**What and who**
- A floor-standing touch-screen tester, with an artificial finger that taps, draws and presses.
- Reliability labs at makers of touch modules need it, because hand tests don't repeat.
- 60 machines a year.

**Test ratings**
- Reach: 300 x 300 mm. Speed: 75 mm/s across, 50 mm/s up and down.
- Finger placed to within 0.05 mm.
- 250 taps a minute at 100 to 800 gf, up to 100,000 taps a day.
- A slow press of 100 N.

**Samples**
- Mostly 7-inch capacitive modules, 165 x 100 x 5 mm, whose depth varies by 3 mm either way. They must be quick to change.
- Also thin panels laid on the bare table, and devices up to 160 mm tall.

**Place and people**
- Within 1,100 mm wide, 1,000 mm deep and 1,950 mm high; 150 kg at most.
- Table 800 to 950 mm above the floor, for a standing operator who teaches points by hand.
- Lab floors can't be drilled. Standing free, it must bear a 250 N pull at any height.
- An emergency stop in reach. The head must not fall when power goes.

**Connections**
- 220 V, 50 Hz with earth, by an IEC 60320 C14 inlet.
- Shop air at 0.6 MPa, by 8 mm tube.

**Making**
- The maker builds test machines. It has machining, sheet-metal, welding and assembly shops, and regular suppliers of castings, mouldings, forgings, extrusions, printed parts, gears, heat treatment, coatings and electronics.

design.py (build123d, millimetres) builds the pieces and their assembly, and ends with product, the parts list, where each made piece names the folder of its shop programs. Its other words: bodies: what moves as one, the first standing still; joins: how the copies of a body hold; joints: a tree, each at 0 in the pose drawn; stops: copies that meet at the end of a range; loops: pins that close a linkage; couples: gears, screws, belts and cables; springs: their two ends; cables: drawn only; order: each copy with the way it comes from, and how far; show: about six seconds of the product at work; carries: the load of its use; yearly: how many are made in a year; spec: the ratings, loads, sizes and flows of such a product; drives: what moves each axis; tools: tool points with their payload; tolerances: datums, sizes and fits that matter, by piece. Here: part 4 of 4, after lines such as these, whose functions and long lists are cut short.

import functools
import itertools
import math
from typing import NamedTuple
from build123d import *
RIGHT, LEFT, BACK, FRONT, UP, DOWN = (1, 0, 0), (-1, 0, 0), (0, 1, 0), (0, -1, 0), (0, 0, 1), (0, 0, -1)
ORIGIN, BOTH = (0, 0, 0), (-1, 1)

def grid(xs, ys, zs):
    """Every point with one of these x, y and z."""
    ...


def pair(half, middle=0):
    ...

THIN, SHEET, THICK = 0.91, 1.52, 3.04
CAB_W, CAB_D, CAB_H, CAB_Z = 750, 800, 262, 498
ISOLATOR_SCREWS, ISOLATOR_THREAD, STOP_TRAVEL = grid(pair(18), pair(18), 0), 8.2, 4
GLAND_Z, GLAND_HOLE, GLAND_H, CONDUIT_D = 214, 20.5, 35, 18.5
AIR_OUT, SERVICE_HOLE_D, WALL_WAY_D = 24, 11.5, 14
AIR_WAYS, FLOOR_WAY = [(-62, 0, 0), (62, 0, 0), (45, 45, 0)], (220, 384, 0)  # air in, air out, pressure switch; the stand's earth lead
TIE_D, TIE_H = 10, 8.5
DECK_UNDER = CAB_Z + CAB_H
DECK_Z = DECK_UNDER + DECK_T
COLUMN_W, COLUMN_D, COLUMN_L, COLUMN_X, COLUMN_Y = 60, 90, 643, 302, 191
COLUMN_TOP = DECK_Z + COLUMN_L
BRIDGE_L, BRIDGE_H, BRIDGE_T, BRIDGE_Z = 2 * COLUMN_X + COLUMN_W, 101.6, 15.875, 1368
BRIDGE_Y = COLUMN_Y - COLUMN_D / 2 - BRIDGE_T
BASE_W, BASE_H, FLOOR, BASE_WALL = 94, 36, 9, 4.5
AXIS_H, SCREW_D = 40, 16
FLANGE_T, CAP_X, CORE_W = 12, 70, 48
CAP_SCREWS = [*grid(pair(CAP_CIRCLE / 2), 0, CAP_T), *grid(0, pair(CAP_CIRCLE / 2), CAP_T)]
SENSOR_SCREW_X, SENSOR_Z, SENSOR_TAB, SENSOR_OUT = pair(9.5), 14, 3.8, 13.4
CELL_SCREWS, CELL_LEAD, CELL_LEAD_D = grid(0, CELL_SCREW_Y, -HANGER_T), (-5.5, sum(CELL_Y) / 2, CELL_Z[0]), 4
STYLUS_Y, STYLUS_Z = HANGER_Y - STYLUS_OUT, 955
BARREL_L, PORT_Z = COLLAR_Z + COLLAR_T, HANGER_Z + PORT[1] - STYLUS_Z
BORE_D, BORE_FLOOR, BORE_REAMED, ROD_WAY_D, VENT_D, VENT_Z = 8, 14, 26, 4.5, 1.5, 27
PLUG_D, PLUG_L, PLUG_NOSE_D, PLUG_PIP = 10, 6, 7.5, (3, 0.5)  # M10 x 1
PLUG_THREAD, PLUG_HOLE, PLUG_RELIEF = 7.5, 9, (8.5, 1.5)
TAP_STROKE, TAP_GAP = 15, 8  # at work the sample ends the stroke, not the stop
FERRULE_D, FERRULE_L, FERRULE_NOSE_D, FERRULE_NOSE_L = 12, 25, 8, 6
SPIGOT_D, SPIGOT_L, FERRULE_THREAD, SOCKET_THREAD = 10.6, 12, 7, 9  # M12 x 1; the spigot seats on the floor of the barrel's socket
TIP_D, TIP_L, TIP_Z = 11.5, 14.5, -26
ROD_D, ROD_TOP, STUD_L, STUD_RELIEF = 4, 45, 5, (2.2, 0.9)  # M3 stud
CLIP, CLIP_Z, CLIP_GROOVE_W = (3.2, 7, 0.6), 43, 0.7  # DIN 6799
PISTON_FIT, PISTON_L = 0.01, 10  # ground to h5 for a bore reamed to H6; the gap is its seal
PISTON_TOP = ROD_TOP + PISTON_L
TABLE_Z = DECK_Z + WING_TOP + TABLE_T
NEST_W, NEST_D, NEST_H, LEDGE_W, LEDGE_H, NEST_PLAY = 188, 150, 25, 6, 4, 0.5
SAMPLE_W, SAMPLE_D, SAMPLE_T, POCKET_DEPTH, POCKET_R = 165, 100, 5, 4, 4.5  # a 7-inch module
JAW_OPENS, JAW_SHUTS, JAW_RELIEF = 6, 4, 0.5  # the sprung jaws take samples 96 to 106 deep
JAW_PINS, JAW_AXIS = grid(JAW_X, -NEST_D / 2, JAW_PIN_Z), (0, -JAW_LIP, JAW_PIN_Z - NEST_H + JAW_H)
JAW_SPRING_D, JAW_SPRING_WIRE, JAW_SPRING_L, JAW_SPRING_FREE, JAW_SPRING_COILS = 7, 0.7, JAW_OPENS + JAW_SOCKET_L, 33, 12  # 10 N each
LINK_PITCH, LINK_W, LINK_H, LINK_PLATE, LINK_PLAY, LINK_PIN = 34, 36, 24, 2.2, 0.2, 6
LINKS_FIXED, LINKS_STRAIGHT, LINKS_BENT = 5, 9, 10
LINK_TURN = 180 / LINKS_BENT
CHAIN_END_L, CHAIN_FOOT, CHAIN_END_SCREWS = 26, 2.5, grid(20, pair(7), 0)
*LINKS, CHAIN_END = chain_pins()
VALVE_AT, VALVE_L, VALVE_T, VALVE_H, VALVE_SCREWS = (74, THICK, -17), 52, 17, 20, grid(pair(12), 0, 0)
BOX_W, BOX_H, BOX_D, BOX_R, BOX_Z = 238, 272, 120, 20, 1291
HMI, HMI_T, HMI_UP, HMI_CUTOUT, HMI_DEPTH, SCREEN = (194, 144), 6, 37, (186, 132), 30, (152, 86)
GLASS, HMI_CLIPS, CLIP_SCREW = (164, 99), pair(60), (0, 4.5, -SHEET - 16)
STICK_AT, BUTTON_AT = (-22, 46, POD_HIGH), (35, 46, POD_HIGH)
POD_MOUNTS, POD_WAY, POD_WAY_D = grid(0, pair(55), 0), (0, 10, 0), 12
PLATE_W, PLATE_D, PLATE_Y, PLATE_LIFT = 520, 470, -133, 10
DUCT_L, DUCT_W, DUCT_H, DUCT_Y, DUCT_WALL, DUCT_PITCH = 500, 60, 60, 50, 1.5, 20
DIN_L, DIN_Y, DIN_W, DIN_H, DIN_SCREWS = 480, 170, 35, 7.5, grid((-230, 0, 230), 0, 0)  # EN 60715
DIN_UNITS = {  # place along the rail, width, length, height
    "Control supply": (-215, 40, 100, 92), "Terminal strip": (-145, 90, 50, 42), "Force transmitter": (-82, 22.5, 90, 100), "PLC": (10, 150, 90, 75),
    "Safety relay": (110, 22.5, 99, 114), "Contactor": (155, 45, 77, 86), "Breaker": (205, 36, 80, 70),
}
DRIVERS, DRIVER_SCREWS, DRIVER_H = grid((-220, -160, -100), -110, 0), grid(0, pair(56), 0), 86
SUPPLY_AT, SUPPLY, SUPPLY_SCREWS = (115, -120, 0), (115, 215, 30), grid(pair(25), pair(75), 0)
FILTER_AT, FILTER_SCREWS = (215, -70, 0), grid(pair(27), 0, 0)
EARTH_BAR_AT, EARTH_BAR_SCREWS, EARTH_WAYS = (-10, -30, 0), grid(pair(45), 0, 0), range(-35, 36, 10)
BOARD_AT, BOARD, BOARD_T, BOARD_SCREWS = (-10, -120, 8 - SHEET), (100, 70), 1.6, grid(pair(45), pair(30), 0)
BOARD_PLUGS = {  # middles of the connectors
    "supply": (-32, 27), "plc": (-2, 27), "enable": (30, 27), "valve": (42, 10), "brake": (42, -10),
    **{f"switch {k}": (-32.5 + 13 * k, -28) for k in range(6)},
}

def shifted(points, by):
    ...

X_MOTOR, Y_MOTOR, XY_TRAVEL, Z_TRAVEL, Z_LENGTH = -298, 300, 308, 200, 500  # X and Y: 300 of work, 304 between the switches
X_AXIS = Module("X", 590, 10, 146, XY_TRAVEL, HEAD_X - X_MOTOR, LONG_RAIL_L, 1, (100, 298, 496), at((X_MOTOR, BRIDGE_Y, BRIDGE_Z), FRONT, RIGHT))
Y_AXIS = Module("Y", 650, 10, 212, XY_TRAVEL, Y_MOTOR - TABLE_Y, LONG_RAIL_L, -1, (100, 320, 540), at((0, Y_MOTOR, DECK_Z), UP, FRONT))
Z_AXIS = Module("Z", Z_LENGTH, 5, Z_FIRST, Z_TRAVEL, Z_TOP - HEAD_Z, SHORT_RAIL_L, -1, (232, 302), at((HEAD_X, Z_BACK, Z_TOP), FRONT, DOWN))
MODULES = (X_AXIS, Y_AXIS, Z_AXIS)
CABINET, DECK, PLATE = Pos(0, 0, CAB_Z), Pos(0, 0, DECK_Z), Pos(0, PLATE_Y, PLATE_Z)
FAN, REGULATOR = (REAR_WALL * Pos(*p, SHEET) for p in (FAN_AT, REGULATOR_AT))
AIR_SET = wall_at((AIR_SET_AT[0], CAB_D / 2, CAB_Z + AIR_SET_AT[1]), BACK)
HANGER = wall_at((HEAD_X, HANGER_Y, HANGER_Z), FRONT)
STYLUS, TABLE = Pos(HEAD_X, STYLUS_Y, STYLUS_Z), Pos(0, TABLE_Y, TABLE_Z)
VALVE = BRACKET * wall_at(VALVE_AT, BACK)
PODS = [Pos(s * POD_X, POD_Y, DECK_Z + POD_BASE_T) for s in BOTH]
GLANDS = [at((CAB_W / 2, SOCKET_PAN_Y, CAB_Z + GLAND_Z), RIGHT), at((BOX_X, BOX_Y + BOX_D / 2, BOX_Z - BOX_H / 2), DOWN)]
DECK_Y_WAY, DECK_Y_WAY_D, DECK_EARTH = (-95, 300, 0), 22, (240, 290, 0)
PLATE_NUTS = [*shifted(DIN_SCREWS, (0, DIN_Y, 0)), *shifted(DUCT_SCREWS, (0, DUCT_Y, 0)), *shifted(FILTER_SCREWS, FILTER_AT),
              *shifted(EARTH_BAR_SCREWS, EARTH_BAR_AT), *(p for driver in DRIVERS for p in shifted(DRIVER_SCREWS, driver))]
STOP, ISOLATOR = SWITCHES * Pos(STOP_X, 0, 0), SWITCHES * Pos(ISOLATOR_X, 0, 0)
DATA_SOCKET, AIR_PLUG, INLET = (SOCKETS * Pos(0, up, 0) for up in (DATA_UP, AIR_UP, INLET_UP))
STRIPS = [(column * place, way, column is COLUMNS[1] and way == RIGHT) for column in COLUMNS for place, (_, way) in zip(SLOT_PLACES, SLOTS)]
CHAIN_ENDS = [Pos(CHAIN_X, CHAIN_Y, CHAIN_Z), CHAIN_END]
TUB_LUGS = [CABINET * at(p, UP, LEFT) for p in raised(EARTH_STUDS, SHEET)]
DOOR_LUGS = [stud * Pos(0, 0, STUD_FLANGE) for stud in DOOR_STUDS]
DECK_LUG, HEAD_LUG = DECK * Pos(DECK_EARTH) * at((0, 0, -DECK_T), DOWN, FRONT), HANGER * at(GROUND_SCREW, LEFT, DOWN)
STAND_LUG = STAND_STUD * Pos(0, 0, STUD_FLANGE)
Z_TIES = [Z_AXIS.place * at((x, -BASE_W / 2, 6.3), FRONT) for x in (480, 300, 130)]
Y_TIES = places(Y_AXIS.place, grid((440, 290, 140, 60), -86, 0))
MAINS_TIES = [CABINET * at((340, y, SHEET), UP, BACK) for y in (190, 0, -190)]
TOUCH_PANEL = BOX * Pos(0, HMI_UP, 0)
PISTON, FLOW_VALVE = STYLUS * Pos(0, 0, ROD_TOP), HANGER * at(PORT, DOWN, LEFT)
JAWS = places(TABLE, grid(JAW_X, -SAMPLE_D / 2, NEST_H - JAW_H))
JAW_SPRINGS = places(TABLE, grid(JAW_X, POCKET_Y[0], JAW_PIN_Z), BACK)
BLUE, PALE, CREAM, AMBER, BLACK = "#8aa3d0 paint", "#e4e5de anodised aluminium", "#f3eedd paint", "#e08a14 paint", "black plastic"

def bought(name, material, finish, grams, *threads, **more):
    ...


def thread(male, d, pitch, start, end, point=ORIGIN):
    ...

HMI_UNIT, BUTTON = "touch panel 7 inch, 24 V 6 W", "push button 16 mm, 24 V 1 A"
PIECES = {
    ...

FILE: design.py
    "Touch panel screen": bought(HMI_UNIT, "glass", "white plastic", 35),
    "Panel clip": bought("mounting clip for touch panel", "steel", "zinc steel", 5, thread(False, 4, 0.7, -14, -8, CLIP_SCREW)),
    "Joystick": bought("joystick switch 22 mm, 4 ways, 24 V 1 A, with boot", "PA6", "black rubber", 55, thread(True, 22, 1, 0, -12)),
    "Start button": bought(BUTTON, "PA6", BLACK, 8, thread(True, 16, 1, 0, -10)),
    "Start button cap": bought(BUTTON, "PC", "#12b869 plastic", 0.5),
}
PIECES["Stylus barrel"]["threads"] = [thread(False, PLUG_D, 1, BARREL_L, BARREL_L - PLUG_THREAD), thread(False, FERRULE_D, 1, 0, SOCKET_THREAD)]
PIECES["Stylus stem"]["threads"] = [thread(True, PLUG_D, 1, -PLUG_RELIEF[1], -PLUG_L)]
PIECES["Stylus plunger"]["threads"] = [thread(True, 3, 0.5, TIP_Z - STUD_RELIEF[1], TIP_Z - STUD_L)]
PIECES["Stylus ferrule"]["threads"] = [thread(True, FERRULE_D, 1, 0, FERRULE_THREAD)]


# ================================================================ Bodies, joints and joins

def copies(name, count=1, after=0):
    return [f"{name}-{after + k + 1}" for k in range(count)]


def one(*names):
    return [f"{name}-1" for name in names]


def share(k, **counts):
    """The copies that belong to the k-th of several like groups."""
    return [copy for name, count in counts.items() for copy in copies(name.replace("_", " "), count, k * count)]


def own(m, *names):
    return [f"{m.name} {name}-1" for name in names]


def its(m, name, points):
    """A module's copies of a piece of which the modules have unlike numbers: one at each of those points."""
    counts = [len(getattr(other, points)) for other in MODULES[:MODULES.index(m) + 1]]
    return copies(name, counts[-1], sum(counts[:-1]))


def slider(m):
    return own(m, "ball nut") + share(MODULES.index(m), Carriage=1, Runner_block=4, Block_screw=16, Flange_screw=4, Flag=1, Flag_screw=2, Wing_screw=6, Wing_dowel=2)


def spindle(m):
    return own(m, "ball screw", "rotor") + share(MODULES.index(m), Coupling=1, Bearing_nut=1, Bearing_spacer=1, Fixed_bearing_inner_ring=2, Tail_bearing_inner_ring=1, Tail_clip=1)


def link_body(k):
    return "frame" if k < LINKS_FIXED else f"chain link {k + 1}"  # the first links are hinged too, but never lift off the tray


def point(place, local=ORIGIN):
    return [round(v, 3) for v in (place * Pos(local)).position]


CARRIERS = {"X": ("frame", "x slide"), "Y": ("frame", "table"), "Z": ("x slide", "head")}
FREE_LINKS = range(LINKS_FIXED, len(LINKS))
BODIES = {
    "frame": [],  # joysticks, start buttons and the fan's wheel move inside their units, and the feet screw in and out
    "table": slider(Y_AXIS) + one("Table", "Nest", "Sample") + share(0, Nest_dowel=2, Jaw_pin=2, Jaw_spring=2, Side_clamp=2, Side_clamp_screw=4),
    **{f"jaw {k + 1}": share(k, Nest_jaw=1) for k in range(len(JAWS))},
    "x slide": slider(X_AXIS) + own(Z_AXIS, "base", "lid", "motor") + one("Adapter", "Chain bracket", "Chain moving end", "Tap valve") + copies("Module screw", 4, 12)
    + copies("Module lock washer", 4, 12) + share(0, Short_rail=2, Bracket_lock_washer=2, Bracket_screw=2, Valve_screw=2, Cable_tie=3) + share(1, Chain_screw=2, Chain_nut=2)
    + its(Z_AXIS, "Rail screw", "rail_screws") + its(Z_AXIS, "Stop block", "stop_blocks") + its(Z_AXIS, "Stop screw", "stop_blocks")
    + share(2, Lid_lock_washer=4, Lid_screw=4, Module_dowel=2, Motor_housing=1, Housing_dowel=2, Housing_screw=4, Fixed_bearing_outer_ring=2, Tail_bearing_outer_ring=1,
            Bearing_cap=1, Cap_screw=4, Motor_screw=4, End_plate=1, End_screw=3, End_cover=1, Cover_screw=2, Buffer=4, Limit_switch=2, Switch_screw=4),
    "head": slider(Z_AXIS) + one("Head plate", "Hanger", "Load cell", "Stylus holder", "Flow valve", "Stylus screw", "Stylus barrel", "Stem seal", "Stylus stem",
                                 "Stylus ferrule", "Bush spacer", "Stylus bumper", "Stylus spring")
    + share(0, Hanger_dowel=2, Hanger_screw=8, Cell_screw=2, Holder_screw=2, Port_seal=2, Ball_bush=2) + ["Earth lug-6", "Earth lock washer-2", "Earth screw-2"],
    "finger": one("Stylus plunger", "Plunger clip", "Stylus piston", "Stylus tip"),
    "isolator knob": one("Isolator knob"),
    "stop head": one("Stop button head"),
    **{f"{m.name.lower()} screw": spindle(m) for m in MODULES},
    **{link_body(k): [f"Chain link-{k + 1}"] for k in FREE_LINKS},
}

JOINTS, STOPS, COUPLES, DRIVES = [], [], [], []
for k, m in enumerate(MODULES):
    axis, (fixed, moving), sense = m.name.lower(), CARRIERS[m.name], sum(m.way(RIGHT))
    along, ends = [abs(v) for v in m.way(RIGHT)], [sense * (x - m.drawn) for x in pair(m.travel / 2, m.middle)]
    JOINTS += [{"name": axis, "type": "slide", "on": fixed, "moves": moving, "at": point(m.on_axis(m.drawn)), "axis": along, "range": sorted(ends)},
               {"name": f"{axis} screw", "type": "hinge", "on": fixed, "moves": f"{axis} screw", "at": point(m.on_axis(CAP_X)), "axis": along}]
    STOPS += [{"joint": axis, "at": end, "between": [f"Carriage-{k + 1}", buffer]} for end, buffer in zip(ends, share(k, Buffer=4)[::2])]
    COUPLES.append({"follows": f"{axis} screw", "drive": axis, "ratio": -360 / m.lead, "between": own(m, "ball screw", "ball nut"), "unit": True})
    # The holding torque gives over 1070 N of thrust; half of that is left at top speed.
    DRIVES.append({"joint": axis, "by": own(m, "motor", "rotor"), "rated": 500, "peak": 1000, "speed": 50 if m is Z_AXIS else 75, "brake": m is Z_AXIS})
JOINTS.append({"name": "tap", "type": "slide", "on": "head", "moves": "finger", "at": point(PISTON), "axis": DOWN, "range": [0, TAP_STROKE]})
STOPS += [{"joint": "tap", "at": 0, "between": one("Stylus piston", "Stylus stem")}, {"joint": "tap", "at": TAP_STROKE, "between": one("Plunger clip", "Stylus bumper")}]
# 50 mm2 of piston against 1.5 to 2.7 N of spring, with no rubbing seal: 100 gf on the sample at 0.06 MPa, 800 gf at 0.2, 22 N at 0.5.
# The PLC trims the pressure by the load cell. The flow valve, set to 1.2 l/min at 800 gf, lands the 14 g finger at about the set force, 250 times a minute.
# Drawing at 800 gf puts 25 N on the ball bushes, which lose 0.1 N, and bends the tip 0.05 aside.
DRIVES.append({"joint": "tap", "by": one("Stylus barrel", "Stylus piston"), "rated": 8, "peak": 22, "speed": 250})
SPRINGS = [{"copy": "Stylus spring-1", "from": ["head", point(STYLUS, (0, 0, BORE_FLOOR))], "to": ["finger", point(STYLUS, (0, 0, CLIP_Z))]}]
for k, (jaw, spring) in enumerate(zip(JAWS, JAW_SPRINGS)):  # without a sample, a jaw goes on by JAW_SHUTS to the end of its way
    name = f"jaw {k + 1}"
    JOINTS.append({"name": name, "type": "slide", "on": "table", "moves": name, "at": point(jaw, JAW_AXIS), "axis": FRONT, "range": [0, JAW_OPENS]})
    STOPS += [{"joint": name, "at": end, "between": share(k, Nest_jaw=1) + one(stop)} for end, stop in ((0, "Sample"), (JAW_OPENS, "Nest"))]
    SPRINGS.append({"copy": f"Jaw spring-{k + 1}", "from": ["table", point(spring)], "to": [name, point(spring, (0, 0, JAW_SPRING_L))]})
JOINTS += [
    {"name": "isolator", "type": "hinge", "on": "frame", "moves": "isolator knob", "at": point(ISOLATOR), "axis": BACK, "range": [0, 90],
     "holds_by": one("Isolator plate", "Isolator knob")},  # the detent and the camshaft's square lie in the switch behind the plate
    {"name": "stop", "type": "slide", "on": "frame", "moves": "stop head", "at": point(STOP), "axis": BACK, "range": [0, STOP_TRAVEL],
     "holds_by": one("Stop button", "Stop button head")}]
JOINTS += [{"name": f"chain {k + 1}", "type": "hinge", "on": link_body(k - 1), "moves": link_body(k), "at": point(LINKS[k]), "axis": BACK, "limp": True,
            "range": [limit - LINK_TURN * (k >= LINKS_STRAIGHT) for limit in (-2, 30)]} for k in FREE_LINKS]


def joined(how, pieces, *hosts):
    return [[piece, host, how] for piece in pieces for host in hosts]


# The screws in and on the modules are set with medium threadlocker, which has no join here
JOINS = [  # the welds are MIG stitches, ground flush outside
    *joined("weld", copies("Knee panel", 2), "Leg skin-2", "Leg skin-3", "Stand top-1"), *joined("weld", share(0, Leg_skin=4, Stand_stud=1), "Stand top-1"),
    *joined("weld", one("Front wall", "Rear wall", "Socket pan") + share(0, Door_frame=2, Side_tube=2), "Tub-1"),
    *joined("weld", one("Switch pan", "Front frame"), "Front wall-1"), *joined("weld", copies("Cross tube", 3), *copies("Side tube", 2)),
    *joined("weld", one("Panel face", "Panel rim", "Panel doubler"), "Panel band-1"),
    *joined("press", share(0, Plate_standoff=6, Earth_stud=2), "Tub-1"),
    *joined("press", share(0, Clinch_nut=len(PLATE_NUTS), Board_standoff=4), "Mounting plate-1"),
    *joined("snap", one(*DIN_UNITS), "DIN rail-1"), ["Duct cover-1", "Duct-1", "snap"],
    *joined("snap", copies("Slot strip", 10), "Column-1"), *joined("snap", copies("Slot strip", 7, 10) + copies("Short slot strip", 3), "Column-2"),
    *joined("snap", share(0, Deck_grommet=1, Riser_grommet=2), "Deck-1"), ["Column grommet-1", "Column cap-1", "snap"], ["Column grommet-2", "Chain tray-1", "snap"],
    *joined("snap", copies("Wall grommet", 3), "Rear wall-1"), ["Wall grommet-4", "Tub-1", "snap"],
    *joined("clamp", copies("Panel clip", 4), "Touch panel-1"),  # each hooks into a slot and is jacked tight by its screw
    *joined("crimp", copies("Frame nut", 4, 10), "Front frame-1"), *joined("crimp", copies("Frame nut", 4, 14), "Panel rim-1"),
    *joined("glue", share(0, Cable_tie=3), "Z base-1"), *joined("glue", share(1, Cable_tie=3), "Tub-1"), *joined("glue", copies("Cable tie", 4, 6), "Deck-1"),
    *([*share(k, Buffer=1, Stop_block=1), "glue"] for k in range(10)), *joined("glue", copies("Buffer", 2, 10), "End plate-3"),
    ["Panel label-1", "Panel face-1", "glue"],
    *joined("press", share(0, Nest_dowel=2, Jaw_pin=2), "Nest-1"), *joined("press", copies("Hanger dowel", 2), "Head plate-1"),
    ["Sample-1", "Nest-1", "rests"], ["Stylus piston-1", "Stylus plunger-1", "rests"],
]
for k in range(2):
    JOINS += joined("weld", share(k, Sole=1, Toe_cap=2, Toe_end=2), *share(k, Leg_skin=2))
    JOINS += joined("weld", share(k, Foot_arm=2), f"Sole-{k + 1}", share(k, Leg_skin=2)[k])  # the outer skin
    JOINS += [[nut, arm, "weld"] for nut, arm in zip(share(k, Weld_nut=2), share(k, Foot_arm=2))]
    JOINS += [[*share(k, Leg_skin=2), "weld"], *joined("crimp", share(k, Frame_nut=5), f"Door frame-{k + 1}")]
    JOINS += joined("press", share(k, Column_dowel=2, Bridge_dowel=1), f"Column-{k + 1}")
    JOINS.append([*share(k, Door_stud=1, Side_door=1), "weld"])  # capacitor discharge, which leaves no mark outside
for k, (m, support) in enumerate(zip(MODULES, one("Bridge plate", "Deck", "Adapter"))):
    JOINS += joined("crimp", share(k, Rivet_nut=2), f"Cross tube-{k + 1}")
    JOINS += joined("press", share(k, Module_dowel=2), support) + joined("press", share(k, Housing_dowel=2), *own(m, "base"))
    JOINS += joined("press", share(k, Wing_dowel=2), f"Carriage-{k + 1}")
    JOINS += joined("clamp", share(k, Coupling=1), *own(m, "ball screw", "rotor"))  # its two clamp screws come with it and aren't drawn


# ================================================================ Order of assembly

def put(what, way=None, travel=40):
    return {"put": [what] if isinstance(what, str) else what, **({"from": way, "travel": travel} if way else {})}


def group(name, *steps):
    return {"group": name, "steps": list(steps)}


def doweled(plate, pins):
    """An upright plate gets its dowels on the bench, where the press's table backs it, and goes on with them."""
    return [group(plate.lower(), put(one(plate)), put(pins, FRONT)), put(f"@{plate.lower()}", FRONT)]


def locked(fasteners, way, travel=40):
    """Screws, each on its lock washer."""
    return [put([copy.replace("screw", "lock washer") for copy in fasteners], way, travel), put(fasteners, way, travel)]


def leg_steps(k):
    skins, caps, ends = share(k, Leg_skin=2), share(k, Toe_cap=2), share(k, Toe_end=2)
    return group(f"leg {k + 1}", put(share(k, Sole=1)), put(skins[0], LEFT, 100), put(skins[1], RIGHT, 100),
                 put(caps, UP, 400), put(ends[0], FRONT), put(ends[1], BACK), put(share(k, Foot_arm=2), DOWN), put(share(k, Weld_nut=2), UP))


def module_steps(m):
    """A module is built on the bench, all but its lid. Each rail is pushed against the inner flank of its bed, and the end plate
    down into its own, while their screws are tightened."""
    mine = functools.partial(share, MODULES.index(m))
    top, under, tail, head, side = (m.way(way) for way in (UP, DOWN, RIGHT, LEFT, m.outward))
    inner, outer, blocks = mine(Fixed_bearing_inner_ring=2), mine(Fixed_bearing_outer_ring=2), mine(Runner_block=4)
    return [
        group(f"{m.name} drive", put(own(m, "ball screw", "ball nut")), put(mine(Carriage=1), tail, m.length), put(mine(Flange_screw=4), head), put(mine(Wing_dowel=2), top),
              put(mine(Bearing_cap=1), head, 70), put([inner[1], outer[1]], head, 70), put([inner[0], outer[0]], head, 70), put(mine(Motor_housing=1), head, 80),
              *({"put": [screw], "path": [m.way((20, 0, 0)), m.way((0, 4 * x, 4 * y))]} for screw, (x, y, _) in zip(mine(Cap_screw=4), CAP_SCREWS)),
              put(mine(Bearing_spacer=1), head, 70), put(mine(Bearing_nut=1), head, 70), put(mine(Coupling=1), head, 60),
              put(mine(Tail_bearing_inner_ring=1, Tail_bearing_outer_ring=1), tail), put(mine(Tail_clip=1), m.way(FRONT))),
        group(f"{m.name} module", put(own(m, "base")), put(mine(Housing_dowel=2), top), put(copies("Short rail", 2) if m is Z_AXIS else mine(Long_rail=2), top),
              put(its(m, "Rail screw", "rail_screws"), top), put(blocks[:2], tail, m.length), put(blocks[2:], tail, m.length),
              put(its(m, "Stop block", "stop_blocks"), top), put(its(m, "Stop screw", "stop_blocks"), top), put(mine(Buffer=4)[:2], tail, 5),
              put(f"@{m.name} drive", top, 80), put(mine(Housing_screw=4), under), put(mine(Block_screw=16), top, 60), put(own(m, "motor", "rotor"), head),
              put(mine(Motor_screw=4), head, 100), put(mine(End_plate=1), tail), put(mine(End_screw=3), tail), put(mine(End_cover=1), tail), put(mine(Cover_screw=2), tail),
              put(mine(Buffer=4)[2:], head, 5), put(mine(Limit_switch=2), side), put(mine(Switch_screw=4), side), put(mine(Flag=1), side), put(mine(Flag_screw=2), side)),
    ]


def mounting_steps(m):
    k, top = MODULES.index(m), m.way(UP)
    return [*module_steps(m), put(f"@{m.name} module", top, 100), *locked(copies("Module screw", len(m.mount_screws), 6 * k), top, 80),
            put(own(m, "lid"), top), *locked(share(k, Lid_screw=4), top)]


def pod_steps(k):
    return group(f"joystick box {k + 1}", put(share(k, Joystick_case=1)), put(share(k, Joystick=1), UP), put(share(k, Start_button=1, Start_button_cap=1), UP),
                 put(share(k, Joystick_nut=1, Start_button_nut=1), DOWN, 60), put(share(k, Joystick_base=1), DOWN), put(share(k, Case_screw=4), DOWN))


def door_steps(k, outside, inside):
    return [group(f"door {k + 1}", put(share(k, Side_door=1)), put(share(k, Door_stud=1), inside), put(share(2 + k, Earth_lug=1), inside),
                  put(share(2 + k, Earth_nut=1), inside)), put(f"@door {k + 1}", outside), put(share(k, Door_screw=5), outside)]


def strips(facing):
    ways = [way for _, way, short in STRIPS if not short]
    return [f"Slot strip-{k + 1}" for k, way in enumerate(ways) if way == facing]


ORDER = [
    leg_steps(0), leg_steps(1), put("@leg 1"), put("Knee panel-1", FRONT, 400), put("Knee panel-2", BACK, 400), put("@leg 2", RIGHT), put("Stand top-1", UP),
    put("Stand stud-1", DOWN),
    *(step for k in range(4) for step in (group(f"foot {k + 1}", put(share(k, Foot_pad=1, Foot_stud=1)), put(share(k, Foot_nut=1), UP, 60)), put(f"@foot {k + 1}", DOWN, 50))),
    group("front", put("Front wall-1"), put(one("Switch pan", "Front frame"), BACK)),
    group("cabinet", put("Tub-1"), put(share(0, Plate_standoff=6, Earth_stud=2), DOWN), put("Door frame-1", RIGHT), put(["Door frame-2", "Socket pan-1"], LEFT),
          put(copies("Side tube", 2), UP), put(copies("Cross tube", 3), UP), put("@front", FRONT), put("Rear wall-1", BACK), put(copies("Rivet nut", 6), UP),
          put(share(0, Frame_nut=5), LEFT), put(share(1, Frame_nut=5), RIGHT), put(copies("Frame nut", 4, 10), FRONT)),
    put(copies("Damping strip", 2), UP), put(copies("Stand sleeve", 4), UP), put("@cabinet", UP), put(copies("Stand washer", 4), UP, 300), put(copies("Stand bolt", 4), UP, 300),
    put(copies("Stand nut", 4) + ["Earth lug-7", "Wall grommet-4"], DOWN), put("Earth nut-5", DOWN),
    group("controls", put("Mounting plate-1"), put(share(0, Clinch_nut=len(PLATE_NUTS), Board_standoff=4), DOWN),
          put(one("DIN rail", "Duct", "Motor supply", "Mains filter", "Earth bar", "Interface board") + copies("Stepper driver", 3), UP), *locked(copies("Supply screw", 4), DOWN),
          *locked(copies("Unit screw", len(PLATE_NUTS) - 2), UP, 100), put(share(0, Earth_bar_screw=2, Board_screw=4), UP, 100), put(one(*DIN_UNITS), UP), put("Duct cover-1", UP)),
    put("@controls", UP, 300), *locked(copies("Plate screw", 6), UP, 300), put(copies("Earth lug", 2), UP, 300), put(copies("Earth nut", 2), UP, 300),
    put(share(1, Cable_tie=3), UP, 300),
    put(one("Stop button", "Stop button head"), FRONT, 70), put("Stop button nut-1", BACK, 60), put(one("Isolator plate", "Isolator knob"), FRONT),
    put("Isolator-1", BACK), put(copies("Isolator screw", 4), BACK, 70), put(one("Data socket", "Air plug", "Mains inlet"), RIGHT, 60),
    put(copies("Inlet screw", 2), RIGHT), put(share(0, Socket_nut=2, Inlet_nut=2), LEFT), put("Conduit gland-1", RIGHT), put("Gland nut-1", LEFT),
    put(one("Fan", "Force regulator"), FRONT), put(one("Air set") + copies("Wall grommet", 3), BACK),
    put(copies("Fan screw", 4), BACK, 50), *locked(share(1, Air_unit_screw=2), BACK), put(copies("Fan nut", 4), FRONT), *locked(share(0, Air_unit_screw=2), FRONT),
    pod_steps(0), pod_steps(1),
    *(group(f"column {k + 1}", put(share(k, Column=1)), put(share(k, Column_dowel=2), DOWN), put(share(k, Bridge_dowel=1), FRONT)) for k in range(2)),
    group("deck", put("Deck-1"), put(share(1, Module_dowel=2), UP), put("@column 1", UP), put("@column 2", UP), put("Deck grommet-1", UP),
          put("@joystick box 1", UP), put("@joystick box 2", UP),
          put("Earth lug-5", DOWN), *locked(["Earth screw-1"], DOWN), put(share(0, Column_bolt=8, Riser_grommet=2, Joystick_base_screw=4), DOWN)),
    put("@deck", UP), put(copies("Deck screw", 6) + copies("Cable tie", 4, 6), UP), *mounting_steps(Y_AXIS),
    *(put(strips(way), way) for way in (FRONT, BACK, LEFT, RIGHT)), put(copies("Short slot strip", 3), RIGHT), put(copies("Slot nut", 16), UP, 240),
    *doweled("Bridge plate", share(0, Module_dowel=2)), put(copies("Bridge bolt", 12), FRONT),
    put("Bridge tube-1", BACK, 60), put(copies("Tube screw", 8), FRONT), put(one("Column cap", "Chain tray"), UP),
    *locked(copies("Column top screw", 8), UP), put(copies("Column grommet", 2), UP),
    *mounting_steps(X_AXIS), *doweled("Adapter", share(2, Module_dowel=2)), put(share(0, Wing_screw=6), FRONT), *mounting_steps(Z_AXIS),
    put(copies("Cable tie", 3), LEFT), put("Chain bracket-1", BACK), *locked(copies("Bracket screw", 2), BACK),
    put("Tap valve-1", BACK, 160), put(copies("Valve screw", 2), BACK, 160),
    # Each link's cheeks spring open over the pins of the one before
    put("Chain fixed end-1", UP), *({"put": [link], "in_place": "opened"} for link in [*copies("Chain link", len(LINKS)), "Chain moving end-1"]),
    put(copies("Chain screw", 4), UP), put(copies("Chain nut", 4), DOWN),
    *(group(f"sprung jaw {k + 1}", put(share(k, Nest_jaw=1)), put(share(k, Jaw_spring=1), FRONT)) for k in range(len(JAWS))),
    group("nest", put("Nest-1"), put(copies("Nest dowel", 2), DOWN), put("@sprung jaw 1", UP), put("@sprung jaw 2", UP), put(copies("Jaw pin", 2), FRONT, 60)),
    put("Table-1", UP), put(share(1, Wing_screw=6), UP), put("@nest", UP), put(copies("Side clamp", 2), UP), put(copies("Side clamp screw", 4), UP), put("Sample-1", UP),
    group("guide", put("Stylus ferrule-1"), put("Ball bush-1", UP), put("Bush spacer-1", UP), put("Ball bush-2", UP)),
    group("plunger", put("Stylus plunger-1"), put("Plunger clip-1", LEFT, 15)),

    group("stylus", put("Stylus barrel-1"), put(copies("Port seal", 2), DOWN, 70), put("@guide", DOWN), put("Stylus bumper-1", UP, 70), put("Stylus spring-1", UP, 70),
          put("@plunger", UP, 110), put("Stylus piston-1", UP), put("Stem seal-1", UP), put("Stylus stem-1", UP), put("Stylus tip-1", DOWN)),
    group("holder", put("Stylus holder-1"), put("Flow valve-1", BACK), put("Load cell-1", DOWN), put(copies("Holder screw", 2), LEFT), put("Earth lug-6", LEFT),
          *locked(["Earth screw-2"], LEFT)),
    group("tool", put("Hanger-1"), put("@holder", FRONT), put(copies("Cell screw", 2), BACK)),
    *doweled("Head plate", copies("Hanger dowel", 2)), put(share(2, Wing_screw=6), FRONT), put("@tool", FRONT), put(copies("Hanger screw", 8), FRONT),
    put("@stylus", UP, 110), put("Stylus screw-1", RIGHT),
    group("panel", put("Panel band-1"), put("Panel doubler-1", BACK, BOX_D), put("Panel rim-1", BACK), put("Panel face-1", FRONT),
          put(copies("Frame nut", 4, 14), BACK), put("Panel label-1", FRONT), put("Conduit gland-2", DOWN), put("Gland nut-2", UP)),
    put("@panel", RIGHT), put(copies("Panel bolt", 4), RIGHT), put(one("Touch panel", "Touch panel screen"), FRONT),
    *({"put": share(k, Panel_clip=2), "path": [(0, 0, 5 * s), (0, 35, 0), (0, 0, -30 * s), (0, BOX_D, 0)]} for k, s in enumerate(BOTH)),
    put(copies("Clip screw", 4), BACK, BOX_D), put("Panel back-1", BACK), put(copies("Panel back screw", 4), BACK),
    *door_steps(0, LEFT, RIGHT), *door_steps(1, RIGHT, LEFT), put("Front plate-1", FRONT), put(copies("Front plate screw", 4), FRONT),
]


# ================================================================ Wiring and air

BEND_RATIO, ARC_STEP = 3.3, 22.5  # a plain cable's bend radius in diameters; degrees from point to point of a bend
SCREENED_R, TUBE_BEND_R = 15, 20  # 5 diameters of the force signal's leads and of the 4 mm air tubes
STRAIGHT, RISE = 12, 30  # from a terminal to the first corner, where that is slight and where it is square


class Spot(NamedTuple):
    """A point of a cable's way. The cable passes through it, or round it if it is a corner."""
    body: str
    at: list
    corner: bool


def run(*points, body="frame", place=Location(), corner=False):
    """Points of a cable on one body. Every run below starts at its terminal."""
    return [Spot(body, point(place, p), corner) for p in points]


corners = functools.partial(run, corner=True)


def bend(before, corner, after, r):
    """The points of the arc that rounds a corner."""
    into, onward = (corner - before).normalized(), (after - corner).normalized()
    turn = into.get_angle(onward)
    if turn < ARC_STEP / 10:
        return [corner]
    inward, steps = (onward - into * into.dot(onward)).normalized(), math.ceil(turn / ARC_STEP - 0.1)
    start = corner - into * r * math.tan(math.radians(turn / 2))
    return [start + into * r * math.sin(a) + inward * r * (1 - math.cos(a)) for a in (math.radians(turn * k / steps) for k in range(steps + 1))]


def cable(d, path, finish="black rubber", r=None):
    way = [Vector(spot.at) for spot in path]
    through = [[path[0].body, path[0].at]]
    for k, spot in enumerate(path[1:-1], 1):
        points = bend(*way[k - 1:k + 2], r or BEND_RATIO * d) if spot.corner else [way[k]]
        for p in points:
            if min((p - Vector(through[-1][1])).length, (p - way[-1]).length) > 0.5:  # where two bends meet, one point serves both
                through.append([spot.body, [round(v, 3) for v in p]])
    through.append([path[-1].body, path[-1].at])
    for end, a, b in ((0, 0, 1), (-1, -2, -1)):
        through[end].append([round(v, 3) for v in (way[b] - way[a]).normalized()])
    return {"d": d, "finish": finish, "through": through}


LANES = iter(grid(0, sorted(range(-20, 21, 5), key=abs), range(16, 53, 6)))  # the first cables lie in the middle, the later ones further out


def ducted(d, start, end, finish="black rubber", r=None):
    """Joins two runs through the duct, in a lane of their own; each enters by the open end, or aims through the nearest slot."""
    _, y, z = next(LANES)
    turns = []
    for x, y_near, _ in (start[-1].at, end[-1].at):
        out = y_near - PLATE_Y - DUCT_Y
        if abs(x) < DUCT_L / 2:
            x += (DUCT_PITCH * round(x / DUCT_PITCH) - x) * (out - y) / (out - math.copysign(DUCT_W / 2, out))
        turns.append((x, y, z))
    return cable(d, start + corners(*turns, place=PLATE * Pos(0, DUCT_Y, 0)) + end[::-1], finish, r)


def leaving(place, way, straight=STRAIGHT):
    """A terminal, and the first corner of the lead that leaves it along a way."""
    return run(ORIGIN, place=place) + corners(Vector(way) * straight, place=place)


def rail_terminal(name, dx=0, z=22):
    x, _, length, _ = DIN_UNITS[name]
    return leaving(PLATE * Pos(x + dx, DIN_Y - length / 2, z), FRONT)


def supply_terminal(dx):
    """The motor supply's leads leave its terminal block level, toward the duct."""
    return leaving(PLATE * Pos(SUPPLY_AT) * Pos(dx, SUPPLY[1] / 2, 18), BACK)


def top_terminal(unit, dx, dy, dz):
    """A lead that rises from its plug; from far off it runs level over the units, and comes down in front of the duct."""
    x, y, z = shifted([unit], (dx, dy, dz))[0]
    return leaving(PLATE * Pos(x, y, z), UP, RISE) + corners(*[(x, -40, z + RISE), (x, -8, DUCT_H / 2)] * (y < -50), place=PLATE)


def board_plug(name):
    return top_terminal(BOARD_AT, *BOARD_PLUGS[name], BOARD_T)


def behind(place, depth, dx=0):
    return leaving(place * Pos(dx, 0, -depth), DOWN, RISE)


def down_column(side, dx, dy):
    x, y = side * COLUMN_X + dx, COLUMN_Y + dy
    return run((x, y, COLUMN_TOP), (x, y, COLUMN_TOP - 60), (x, y, DECK_Z)) + corners((x, y, DECK_Z - 70), (x, y - 90, 600 - dy), (x, -20, 560 - dy))


def through_deck(dx, dy, height):
    x, y, _ = shifted([DECK_Y_WAY], (dx, dy, 0))[0]
    return corners((x, y, DECK_Z + height), (x, y, DECK_UNDER - 25), (x - 90, y - 70, 690), (dx - 295, 90, 610 + dy), (dx - 295, -20, 560 + dy))


def through_chain(dy, dz):
    """From behind the Z module over the end bracket into the chain, along it, and down the right column."""
    turn = run((0, dy - 62, 10 + dz / 2), (22 + dy / 2, dy - 46, 11 + dz / 2), (29 + dy / 2, dy - 22, 16 + dz / 2), (21, dy - 5, 14.5), (4, dy, dz + 1),
               body="x slide", place=CHAIN_END)
    links = [spot for k in reversed(range(len(LINKS))) for spot in run((LINK_PITCH / 2, dy, dz), body=link_body(k), place=LINKS[k])]
    return turn + links + run((CHAIN_END_L, dy, -dz), (52 - dz, 14 + dy, 3 - dz), place=CHAIN_ENDS[0]) + down_column(1, -dz, dy)


def on_z(*points, corner=False):
    """Points on the Z module: x down from the motor's flange, y to the right, z forward from its back."""
    return run(*points, body="x slide", place=Z_AXIS.place, corner=corner)


def z_motor_lead(dx):
    return on_z((dx - 60, -37, 28)) + on_z((dx - 60, -37, 12), corner=True) + on_z((dx - 30, -30, -8), (10, 0, dx - 35))


def through_ties(ties, across, out, body="frame"):
    return [p for tie in ties for p in run(*grid((8, -8), across, TIE_H + out), body=body, place=tie)]


def z_switch_lead(k):
    x, y = Z_AXIS.sensors[k][0], -BASE_W / 2 - 10
    return (on_z((x - 6.3, y, 18), (x - 18, y, 18), (x - 50, y + 4, 8)) + through_ties(Z_TIES[2 - k:], *((1.9, -1.5), (-0.7, -3.2))[k], "x slide")
            + on_z((95, -48, -8), (25, 0, -45)))


def head_loop(up, across, out):
    """The head's leads go out to the left until they clear the Z module. Their slack hangs behind; from there the way leads up the module's left side."""
    return (corners((-56, up, -26), body="head", place=HANGER) + run((-60 - out, up - 4, -60), body="head", place=HANGER)
            + on_z((665 + across, -68 - out, -30), (610, -70 - out, across - 58), (535, -61 - out, across - 8)) + through_ties(Z_TIES, across, out, "x slide"))


def through_rear_wall(k, inside=40):
    """From inside the cabinet out through a grommet beside the air set."""
    return corners(*grid(*AIR_WAYS[k][:2], (-inside, AIR_OUT)), place=AIR_SET)


def earth_way(k):
    return top_terminal(EARTH_BAR_AT, EARTH_WAYS[k], 0, 11)


def y_switch_lead(k):
    x, across = Y_AXIS.sensors[k][0], 2 - 4 * k
    return (run((x, -BASE_W / 2 - SENSOR_OUT, 16), place=Y_AXIS.place) + corners((x, across - 86, 16), place=Y_AXIS.place)
            + through_ties(Y_TIES[2 - 2 * k:], across, 0))


def x_switch_lead(k):
    s, x, z = BOTH[k], X_MOTOR + X_AXIS.sensors[k][0], BRIDGE_Z + BASE_W / 2 + 8
    return (run((x, BRIDGE_Y - 10, z)) + corners((x, BRIDGE_Y + 8, z), (s * 275, BRIDGE_Y + 8, z), *grid(s * COLUMN_X, (150, COLUMN_Y - 12), z + 7))
            + down_column(s, 0, -12))


def from_lug(place, body="frame"):
    return run((16, 0, 2), body=body, place=place) + corners((16 + STRAIGHT, 0, 2), body=body, place=place)


def pod_lead(k, unit, dx):
    x, y, z = unit
    return run((x, y, z - 26), place=PODS[k]) + corners((x, y, 9), (dx, POD_WAY[1], 9), (dx, POD_WAY[1], -50), (dx - BOTH[k] * 25, 130, -210), place=PODS[k])


def between_glands():
    box, cabinet = GLANDS[1], GLANDS[0]
    return (run((0, 0, GLAND_H - 5), (0, 0, GLAND_H + 5), place=box) + run((463, 207, 1028), (474, 243, 910), (468, 268, 823), (447, 284, 748))
            + run((0, 0, GLAND_H + 2), (0, 0, GLAND_H - 5), place=cabinet))


GREY, BROWN, RED, EARTH, AIR = "grey rubber", "brown rubber", "red rubber", "#8fb52a rubber", "#3d8fd6 rubber"
FROM_REAR, FROM_FRONT = corners((272, 200, 570), (278, -20, 550)), corners((285, -150, 560))
MAINS_Z = CAB_Z + SHEET + TIE_H
PLC_TERMINALS = iter(grid(range(-70, 71, 20), 0, (22, 38)))
STRIP_TERMINALS = iter(grid(range(40, -41, -20), 0, (16, 25)))


def plc():
    x, _, z = next(PLC_TERMINALS)
    return rail_terminal("PLC", x, z)


def strip():
    x, _, z = next(STRIP_TERMINALS)
    return rail_terminal("Terminal strip", x, z)


# Supply rails
#   220 V 50 Hz, 2 A: fused inlet, isolator, breaker, filter, both supplies.
#   Earth: inlet, tub, earth bar, and from there stand, deck, doors, supplies and stylus holder; the front plate by its screws. All seats are masked from the coat.
#   The tip's ground: plunger, clip, spring, the barrel's bare floor and dimple, thumb screw, the holder's bare threads, lug.
#   36 V, 9.7 A: motor supply, contactor, terminal strip, three drivers of 4.2 A peak; 4 x 0.75 mm2 to each 3 A motor.
#   24 V, 2.5 A: control supply, terminal strip, PLC and touch panel, force transmitter, safety relay, interface board, fan.
# Loads and inputs
#   X, Y and Z motors: drivers 1, 2 and 3, with step, direction and current limit from the PLC; by the left column, the deck grommet and the chain.
#   Z brake and tap valve: the interface board's two transistors, fed through a contact of the safety relay; by the chain.
#   Six limit switches: interface board, then PLC inputs. Joysticks, start buttons, pressure switch: PLC inputs. Force regulator: PLC analogue output.
#   Load cell: force transmitter, by the chain; then the PLC's analogue input. Its limit output stops all travel but Z upward at the set force, 110 N at most.
#   Stop button: both channels of the safety relay, which drops the contactor, the valve and the brake's supply.
# Air: plug, filter regulator outside, force regulator, tap valve, flow valve, holder, barrel.
CABLES = [  # a cable of several cores is drawn as one, up to the middle of its plug or terminals
    cable(6, behind(INLET, 24, -6) + corners((305, 250, 540), (340, 215, MAINS_Z)) + through_ties(MAINS_TIES, 0, 0)
          + corners((340, -240, MAINS_Z)) + behind(ISOLATOR, 50 + SHEET, 10)[::-1], BROWN),
    ducted(6, behind(ISOLATOR, 50 + SHEET, -10) + FROM_FRONT, rail_terminal("Breaker", 10), BROWN),
    ducted(6, rail_terminal("Breaker", -5), top_terminal(FILTER_AT, 16, 22, 29), BROWN),
    ducted(6, top_terminal(FILTER_AT, 2, -22, 29), supply_terminal(40), BROWN),
    ducted(6, top_terminal(FILTER_AT, -12, -22, 29), rail_terminal("Control supply", -10), BROWN),
    cable(3, behind(INLET, 24, 6) + corners((280, 265, 530)) + from_lug(TUB_LUGS[0])[::-1], EARTH),
    ducted(3, from_lug(TUB_LUGS[1]) + corners((280, 165, 520), (280, -15, 535)), earth_way(7), EARTH),
    ducted(3, from_lug(DECK_LUG) + FROM_REAR, earth_way(6), EARTH),
    ducted(3, from_lug(STAND_LUG) + corners(*grid(0, 0, pair(20)), place=CABINET * Pos(FLOOR_WAY)) + FROM_REAR, earth_way(5), EARTH),
    *(ducted(3, from_lug(lug) + corners((s * 352, -165, 540), (s * 320, -195, 532), (s * 292, -150, 545)), earth_way(k), EARTH)
      for lug, s, k in zip(DOOR_LUGS, BOTH, (1, 2))),
    ducted(3, supply_terminal(20), earth_way(4), EARTH),
    ducted(3, rail_terminal("Control supply", -10, 38), earth_way(0), EARTH),
    ducted(2, from_lug(HEAD_LUG, "head") + head_loop(20, -3, -0.9) + on_z((92, -50, -10), (25, -4, -50))
           + through_chain(-9, 4), earth_way(3), EARTH),
    ducted(3, run(CELL_LEAD, body="head", place=HANGER) + corners((*CELL_LEAD[:2], -27), body="head", place=HANGER) + head_loop(15, 2.2, 1.6)
           + on_z((98, -53, -6), (25, -4, -40)) + through_chain(-9, -3), rail_terminal("Force transmitter", -6), GREY, SCREENED_R),
    ducted(3, rail_terminal("Force transmitter", 6), rail_terminal("PLC", -30, 48), GREY, SCREENED_R),
    ducted(6, supply_terminal(-30), rail_terminal("Contactor", 10), RED),
    ducted(6, rail_terminal("Contactor", -12), strip(), RED),
    *(ducted(5, top_terminal(driver, 6, 40, DRIVER_H), rail_terminal("Terminal strip", dx, 34), RED) for driver, dx in zip(DRIVERS, (0, 40, -40))),
    *(ducted(4, top_terminal(driver, 6, -30, DRIVER_H), plc(), GREY) for driver in DRIVERS),
    ducted(6, run((-47, 38, 28), place=X_AXIS.place) + corners((-47, 40, 17), place=X_AXIS.place) + run((-34, 57, 0), (-18, 68, -33), place=X_AXIS.place)
           + down_column(-1, -4, 0), top_terminal(DRIVERS[0], 6, 20, DRIVER_H)),
    ducted(6, leaving(Y_AXIS.motor * Pos(0, 44.5, -54), BACK, RISE) + through_deck(0, 4, AXIS_H - 8), top_terminal(DRIVERS[1], 6, 20, DRIVER_H)),
    ducted(6, z_motor_lead(0) + through_chain(8, 3), top_terminal(DRIVERS[2], 6, 20, DRIVER_H)),
    ducted(3, z_motor_lead(8) + through_chain(2, 4), board_plug("brake")),
    ducted(3, run((0, 0, VALVE_T), body="x slide", place=VALVE) + corners((0, 0, VALVE_T + STRAIGHT), (-6, 24, 52), body="x slide", place=VALVE)
           + through_chain(8, -3)[1:], board_plug("valve")),
    *(ducted(3, x_switch_lead(k), board_plug(f"switch {k}")) for k in (0, 1)),
    *(ducted(3, y_switch_lead(k) + through_deck(3 - 6 * k, -4, STRAIGHT), board_plug(f"switch {2 + k}")) for k in (0, 1)),
    *(ducted(3, z_switch_lead(k) + through_chain(-4, 4 - 7 * k), board_plug(f"switch {4 + k}")) for k in (0, 1)),
    ducted(4, rail_terminal("Control supply", 12), strip(), RED),
    *(ducted(4, load, strip(), RED) for load in (plc(), rail_terminal("Force transmitter", 0, 38), rail_terminal("Safety relay", -6), board_plug("supply"))),
    *(ducted(1.6, leaving(FAN * Pos(-40, k, 12), LEFT) + corners((-310, 280, 570 + k), (-315, -20, 545 + k)), strip(), finish)
      for k, finish in ((1, RED), (-1, "black rubber"))),
    ducted(5, behind(STOP, 42) + FROM_FRONT, rail_terminal("Safety relay", 6), GREY),
    ducted(3, rail_terminal("Safety relay", -6, 38), rail_terminal("Contactor", 5, 38), GREY),
    ducted(3, rail_terminal("Safety relay", 6, 38), board_plug("enable"), GREY),
    ducted(3, rail_terminal("Safety relay", -6, 52), plc(), GREY),
    *(ducted(3, pod_lead(k, unit, dx), plc(), GREY) for k in (0, 1) for unit, dx in ((STICK_AT, -2), (BUTTON_AT, 2))),
    ducted(5, board_plug("plc"), plc(), GREY),
    ducted(4, behind(DATA_SOCKET, 14) + corners((290, 260, 630)) + FROM_REAR, plc(), GREY),
    ducted(3, leaving(AIR_SET * Pos(14, 8, 50), RIGHT, 20) + through_rear_wall(2)[::-1] + FROM_REAR, plc(), GREY),
    ducted(4, leaving(REGULATOR * Pos(0, 40, 34), UP, RISE) + FROM_REAR, plc(), GREY),
    ducted(7, behind(TOUCH_PANEL * Pos(0, -45, 0), HMI_DEPTH) + between_glands()[:-2] + corners(*grid(0, 0, (GLAND_H + 11, -40)), place=GLANDS[0])
           + corners((280, 265, 680)) + FROM_REAR, plc()),
    cable(CONDUIT_D, between_glands()),  # the corrugated conduit round the touch panel's lead, drawn smooth
    cable(8, leaving(AIR_PLUG * Pos(0, 0, -24), DOWN, 48) + through_rear_wall(0) + run((-32, 0, AIR_OUT), place=AIR_SET), AIR),
    cable(6, run((32, 0, AIR_OUT), place=AIR_SET) + through_rear_wall(1, SHEET + AIR_OUT)[::-1] + run((35, 0, AIR_OUT), place=REGULATOR), AIR, AIR_OUT),
    cable(4, run((34, 5, 8.5), body="x slide", place=VALVE) + corners((74, 5, 8.5), (78, 19, 51), body="x slide", place=VALVE) + through_chain(2, -3)[:-2]
          + corners((240, 230, 650), (15, 320, 595)) + leaving(REGULATOR * Pos(-35, 0, AIR_OUT), LEFT, RISE)[::-1], AIR, TUBE_BEND_R),
    cable(4, run((18, 0, 9), (32, 0, 10), body="head", place=FLOW_VALVE) + head_loop(26, -1.3, 2.6) + on_z((95, -50, -9), (62, -10, -13))
          + run((46, -5, 9), (34, -5, 8.5), body="x slide", place=VALVE), AIR, TUBE_BEND_R),
]



def traverse(steps, seconds, **more):
    """Moves X by two chain pitches a step; each step lifts one more link off the lower run and lays one into the upper."""
    bent = range(LINKS_STRAIGHT - steps, len(LINKS) - steps)
    chain = {f"chain {k + 1}": LINK_TURN * ((k in bent) - (k >= LINKS_STRAIGHT)) for k in FREE_LINKS if k not in range(LINKS_STRAIGHT, len(LINKS) - 2)}
    return {"move": {"x": 2 * LINK_PITCH * steps, **chain, **more}, "seconds": seconds}


TAP = [{"move": {"tap": TAP_GAP}, "seconds": 0.15}, {"move": {"tap": 0}, "seconds": 0.15}]
TOUCH = math.ceil(TABLE_Z + NEST_H - POCKET_DEPTH + SAMPLE_T - (STYLUS_Z + TIP_Z - TIP_L))  # Z with the drawn-in tip on the sample
SHOW = [traverse(0, 0.6, y=5, z=TOUCH + TAP_GAP), *TAP, *TAP, TAP[0], traverse(1, 1), traverse(2, 1), {"move": {"y": 85}, "seconds": 1.2},
        traverse(1, 1), TAP[1], {"move": {"z": TOUCH}, "seconds": 0.8}, {"move": {"z": 0}, "seconds": 0.7},
        traverse(0, 2.2, y=-75, z=75), {"move": {"y": 0, "z": 0}, "seconds": 1.6}]

product = {
    "name": "5610 touch screen click and marking tester",
    "yearly": 60,
    "pieces": PIECES,
    "bodies": BODIES,
    "joins": JOINS,
    "joints": JOINTS,
    "stops": STOPS,
    "couples": COUPLES,
    "loops": [{"between": [link_body(len(LINKS) - 1), "x slide"], "at": point(CHAIN_END), "axis": BACK}],
    "springs": SPRINGS,
    "drives": DRIVES,
    "tools": [{"on": "Stylus barrel-1", "at": point(STYLUS, (0, 0, TIP_Z - TIP_L)), "payload_kg": 10}, {"on": "Table-1", "at": point(TABLE), "payload_kg": 10}],
    "tolerances": {
        "Stylus barrel": {"features": [{"at": [0, 0, (BORE_REAMED + PISTON_TOP) / 2], "d": BORE_D, "size": "H6"}]},
        "Stylus piston": {"features": [{"at": [0, 0, PISTON_L / 2], "d": BORE_D - PISTON_FIT, "size": "h5"}]},
    },
    "cables": CABLES,
    "order": ORDER,
    "show": SHOW,
    "carries": [{"on": ["Nest-1"], "newtons": 100}, {"on": ["Stylus plunger-1"], "newtons": 100, "way": UP}],
    "spec": {
        "grams": 137000,
        "watts": 400,  # an estimate: what the two supplies can give
        "size": [1040, 940, 1747], "volts": 220,
    },
}
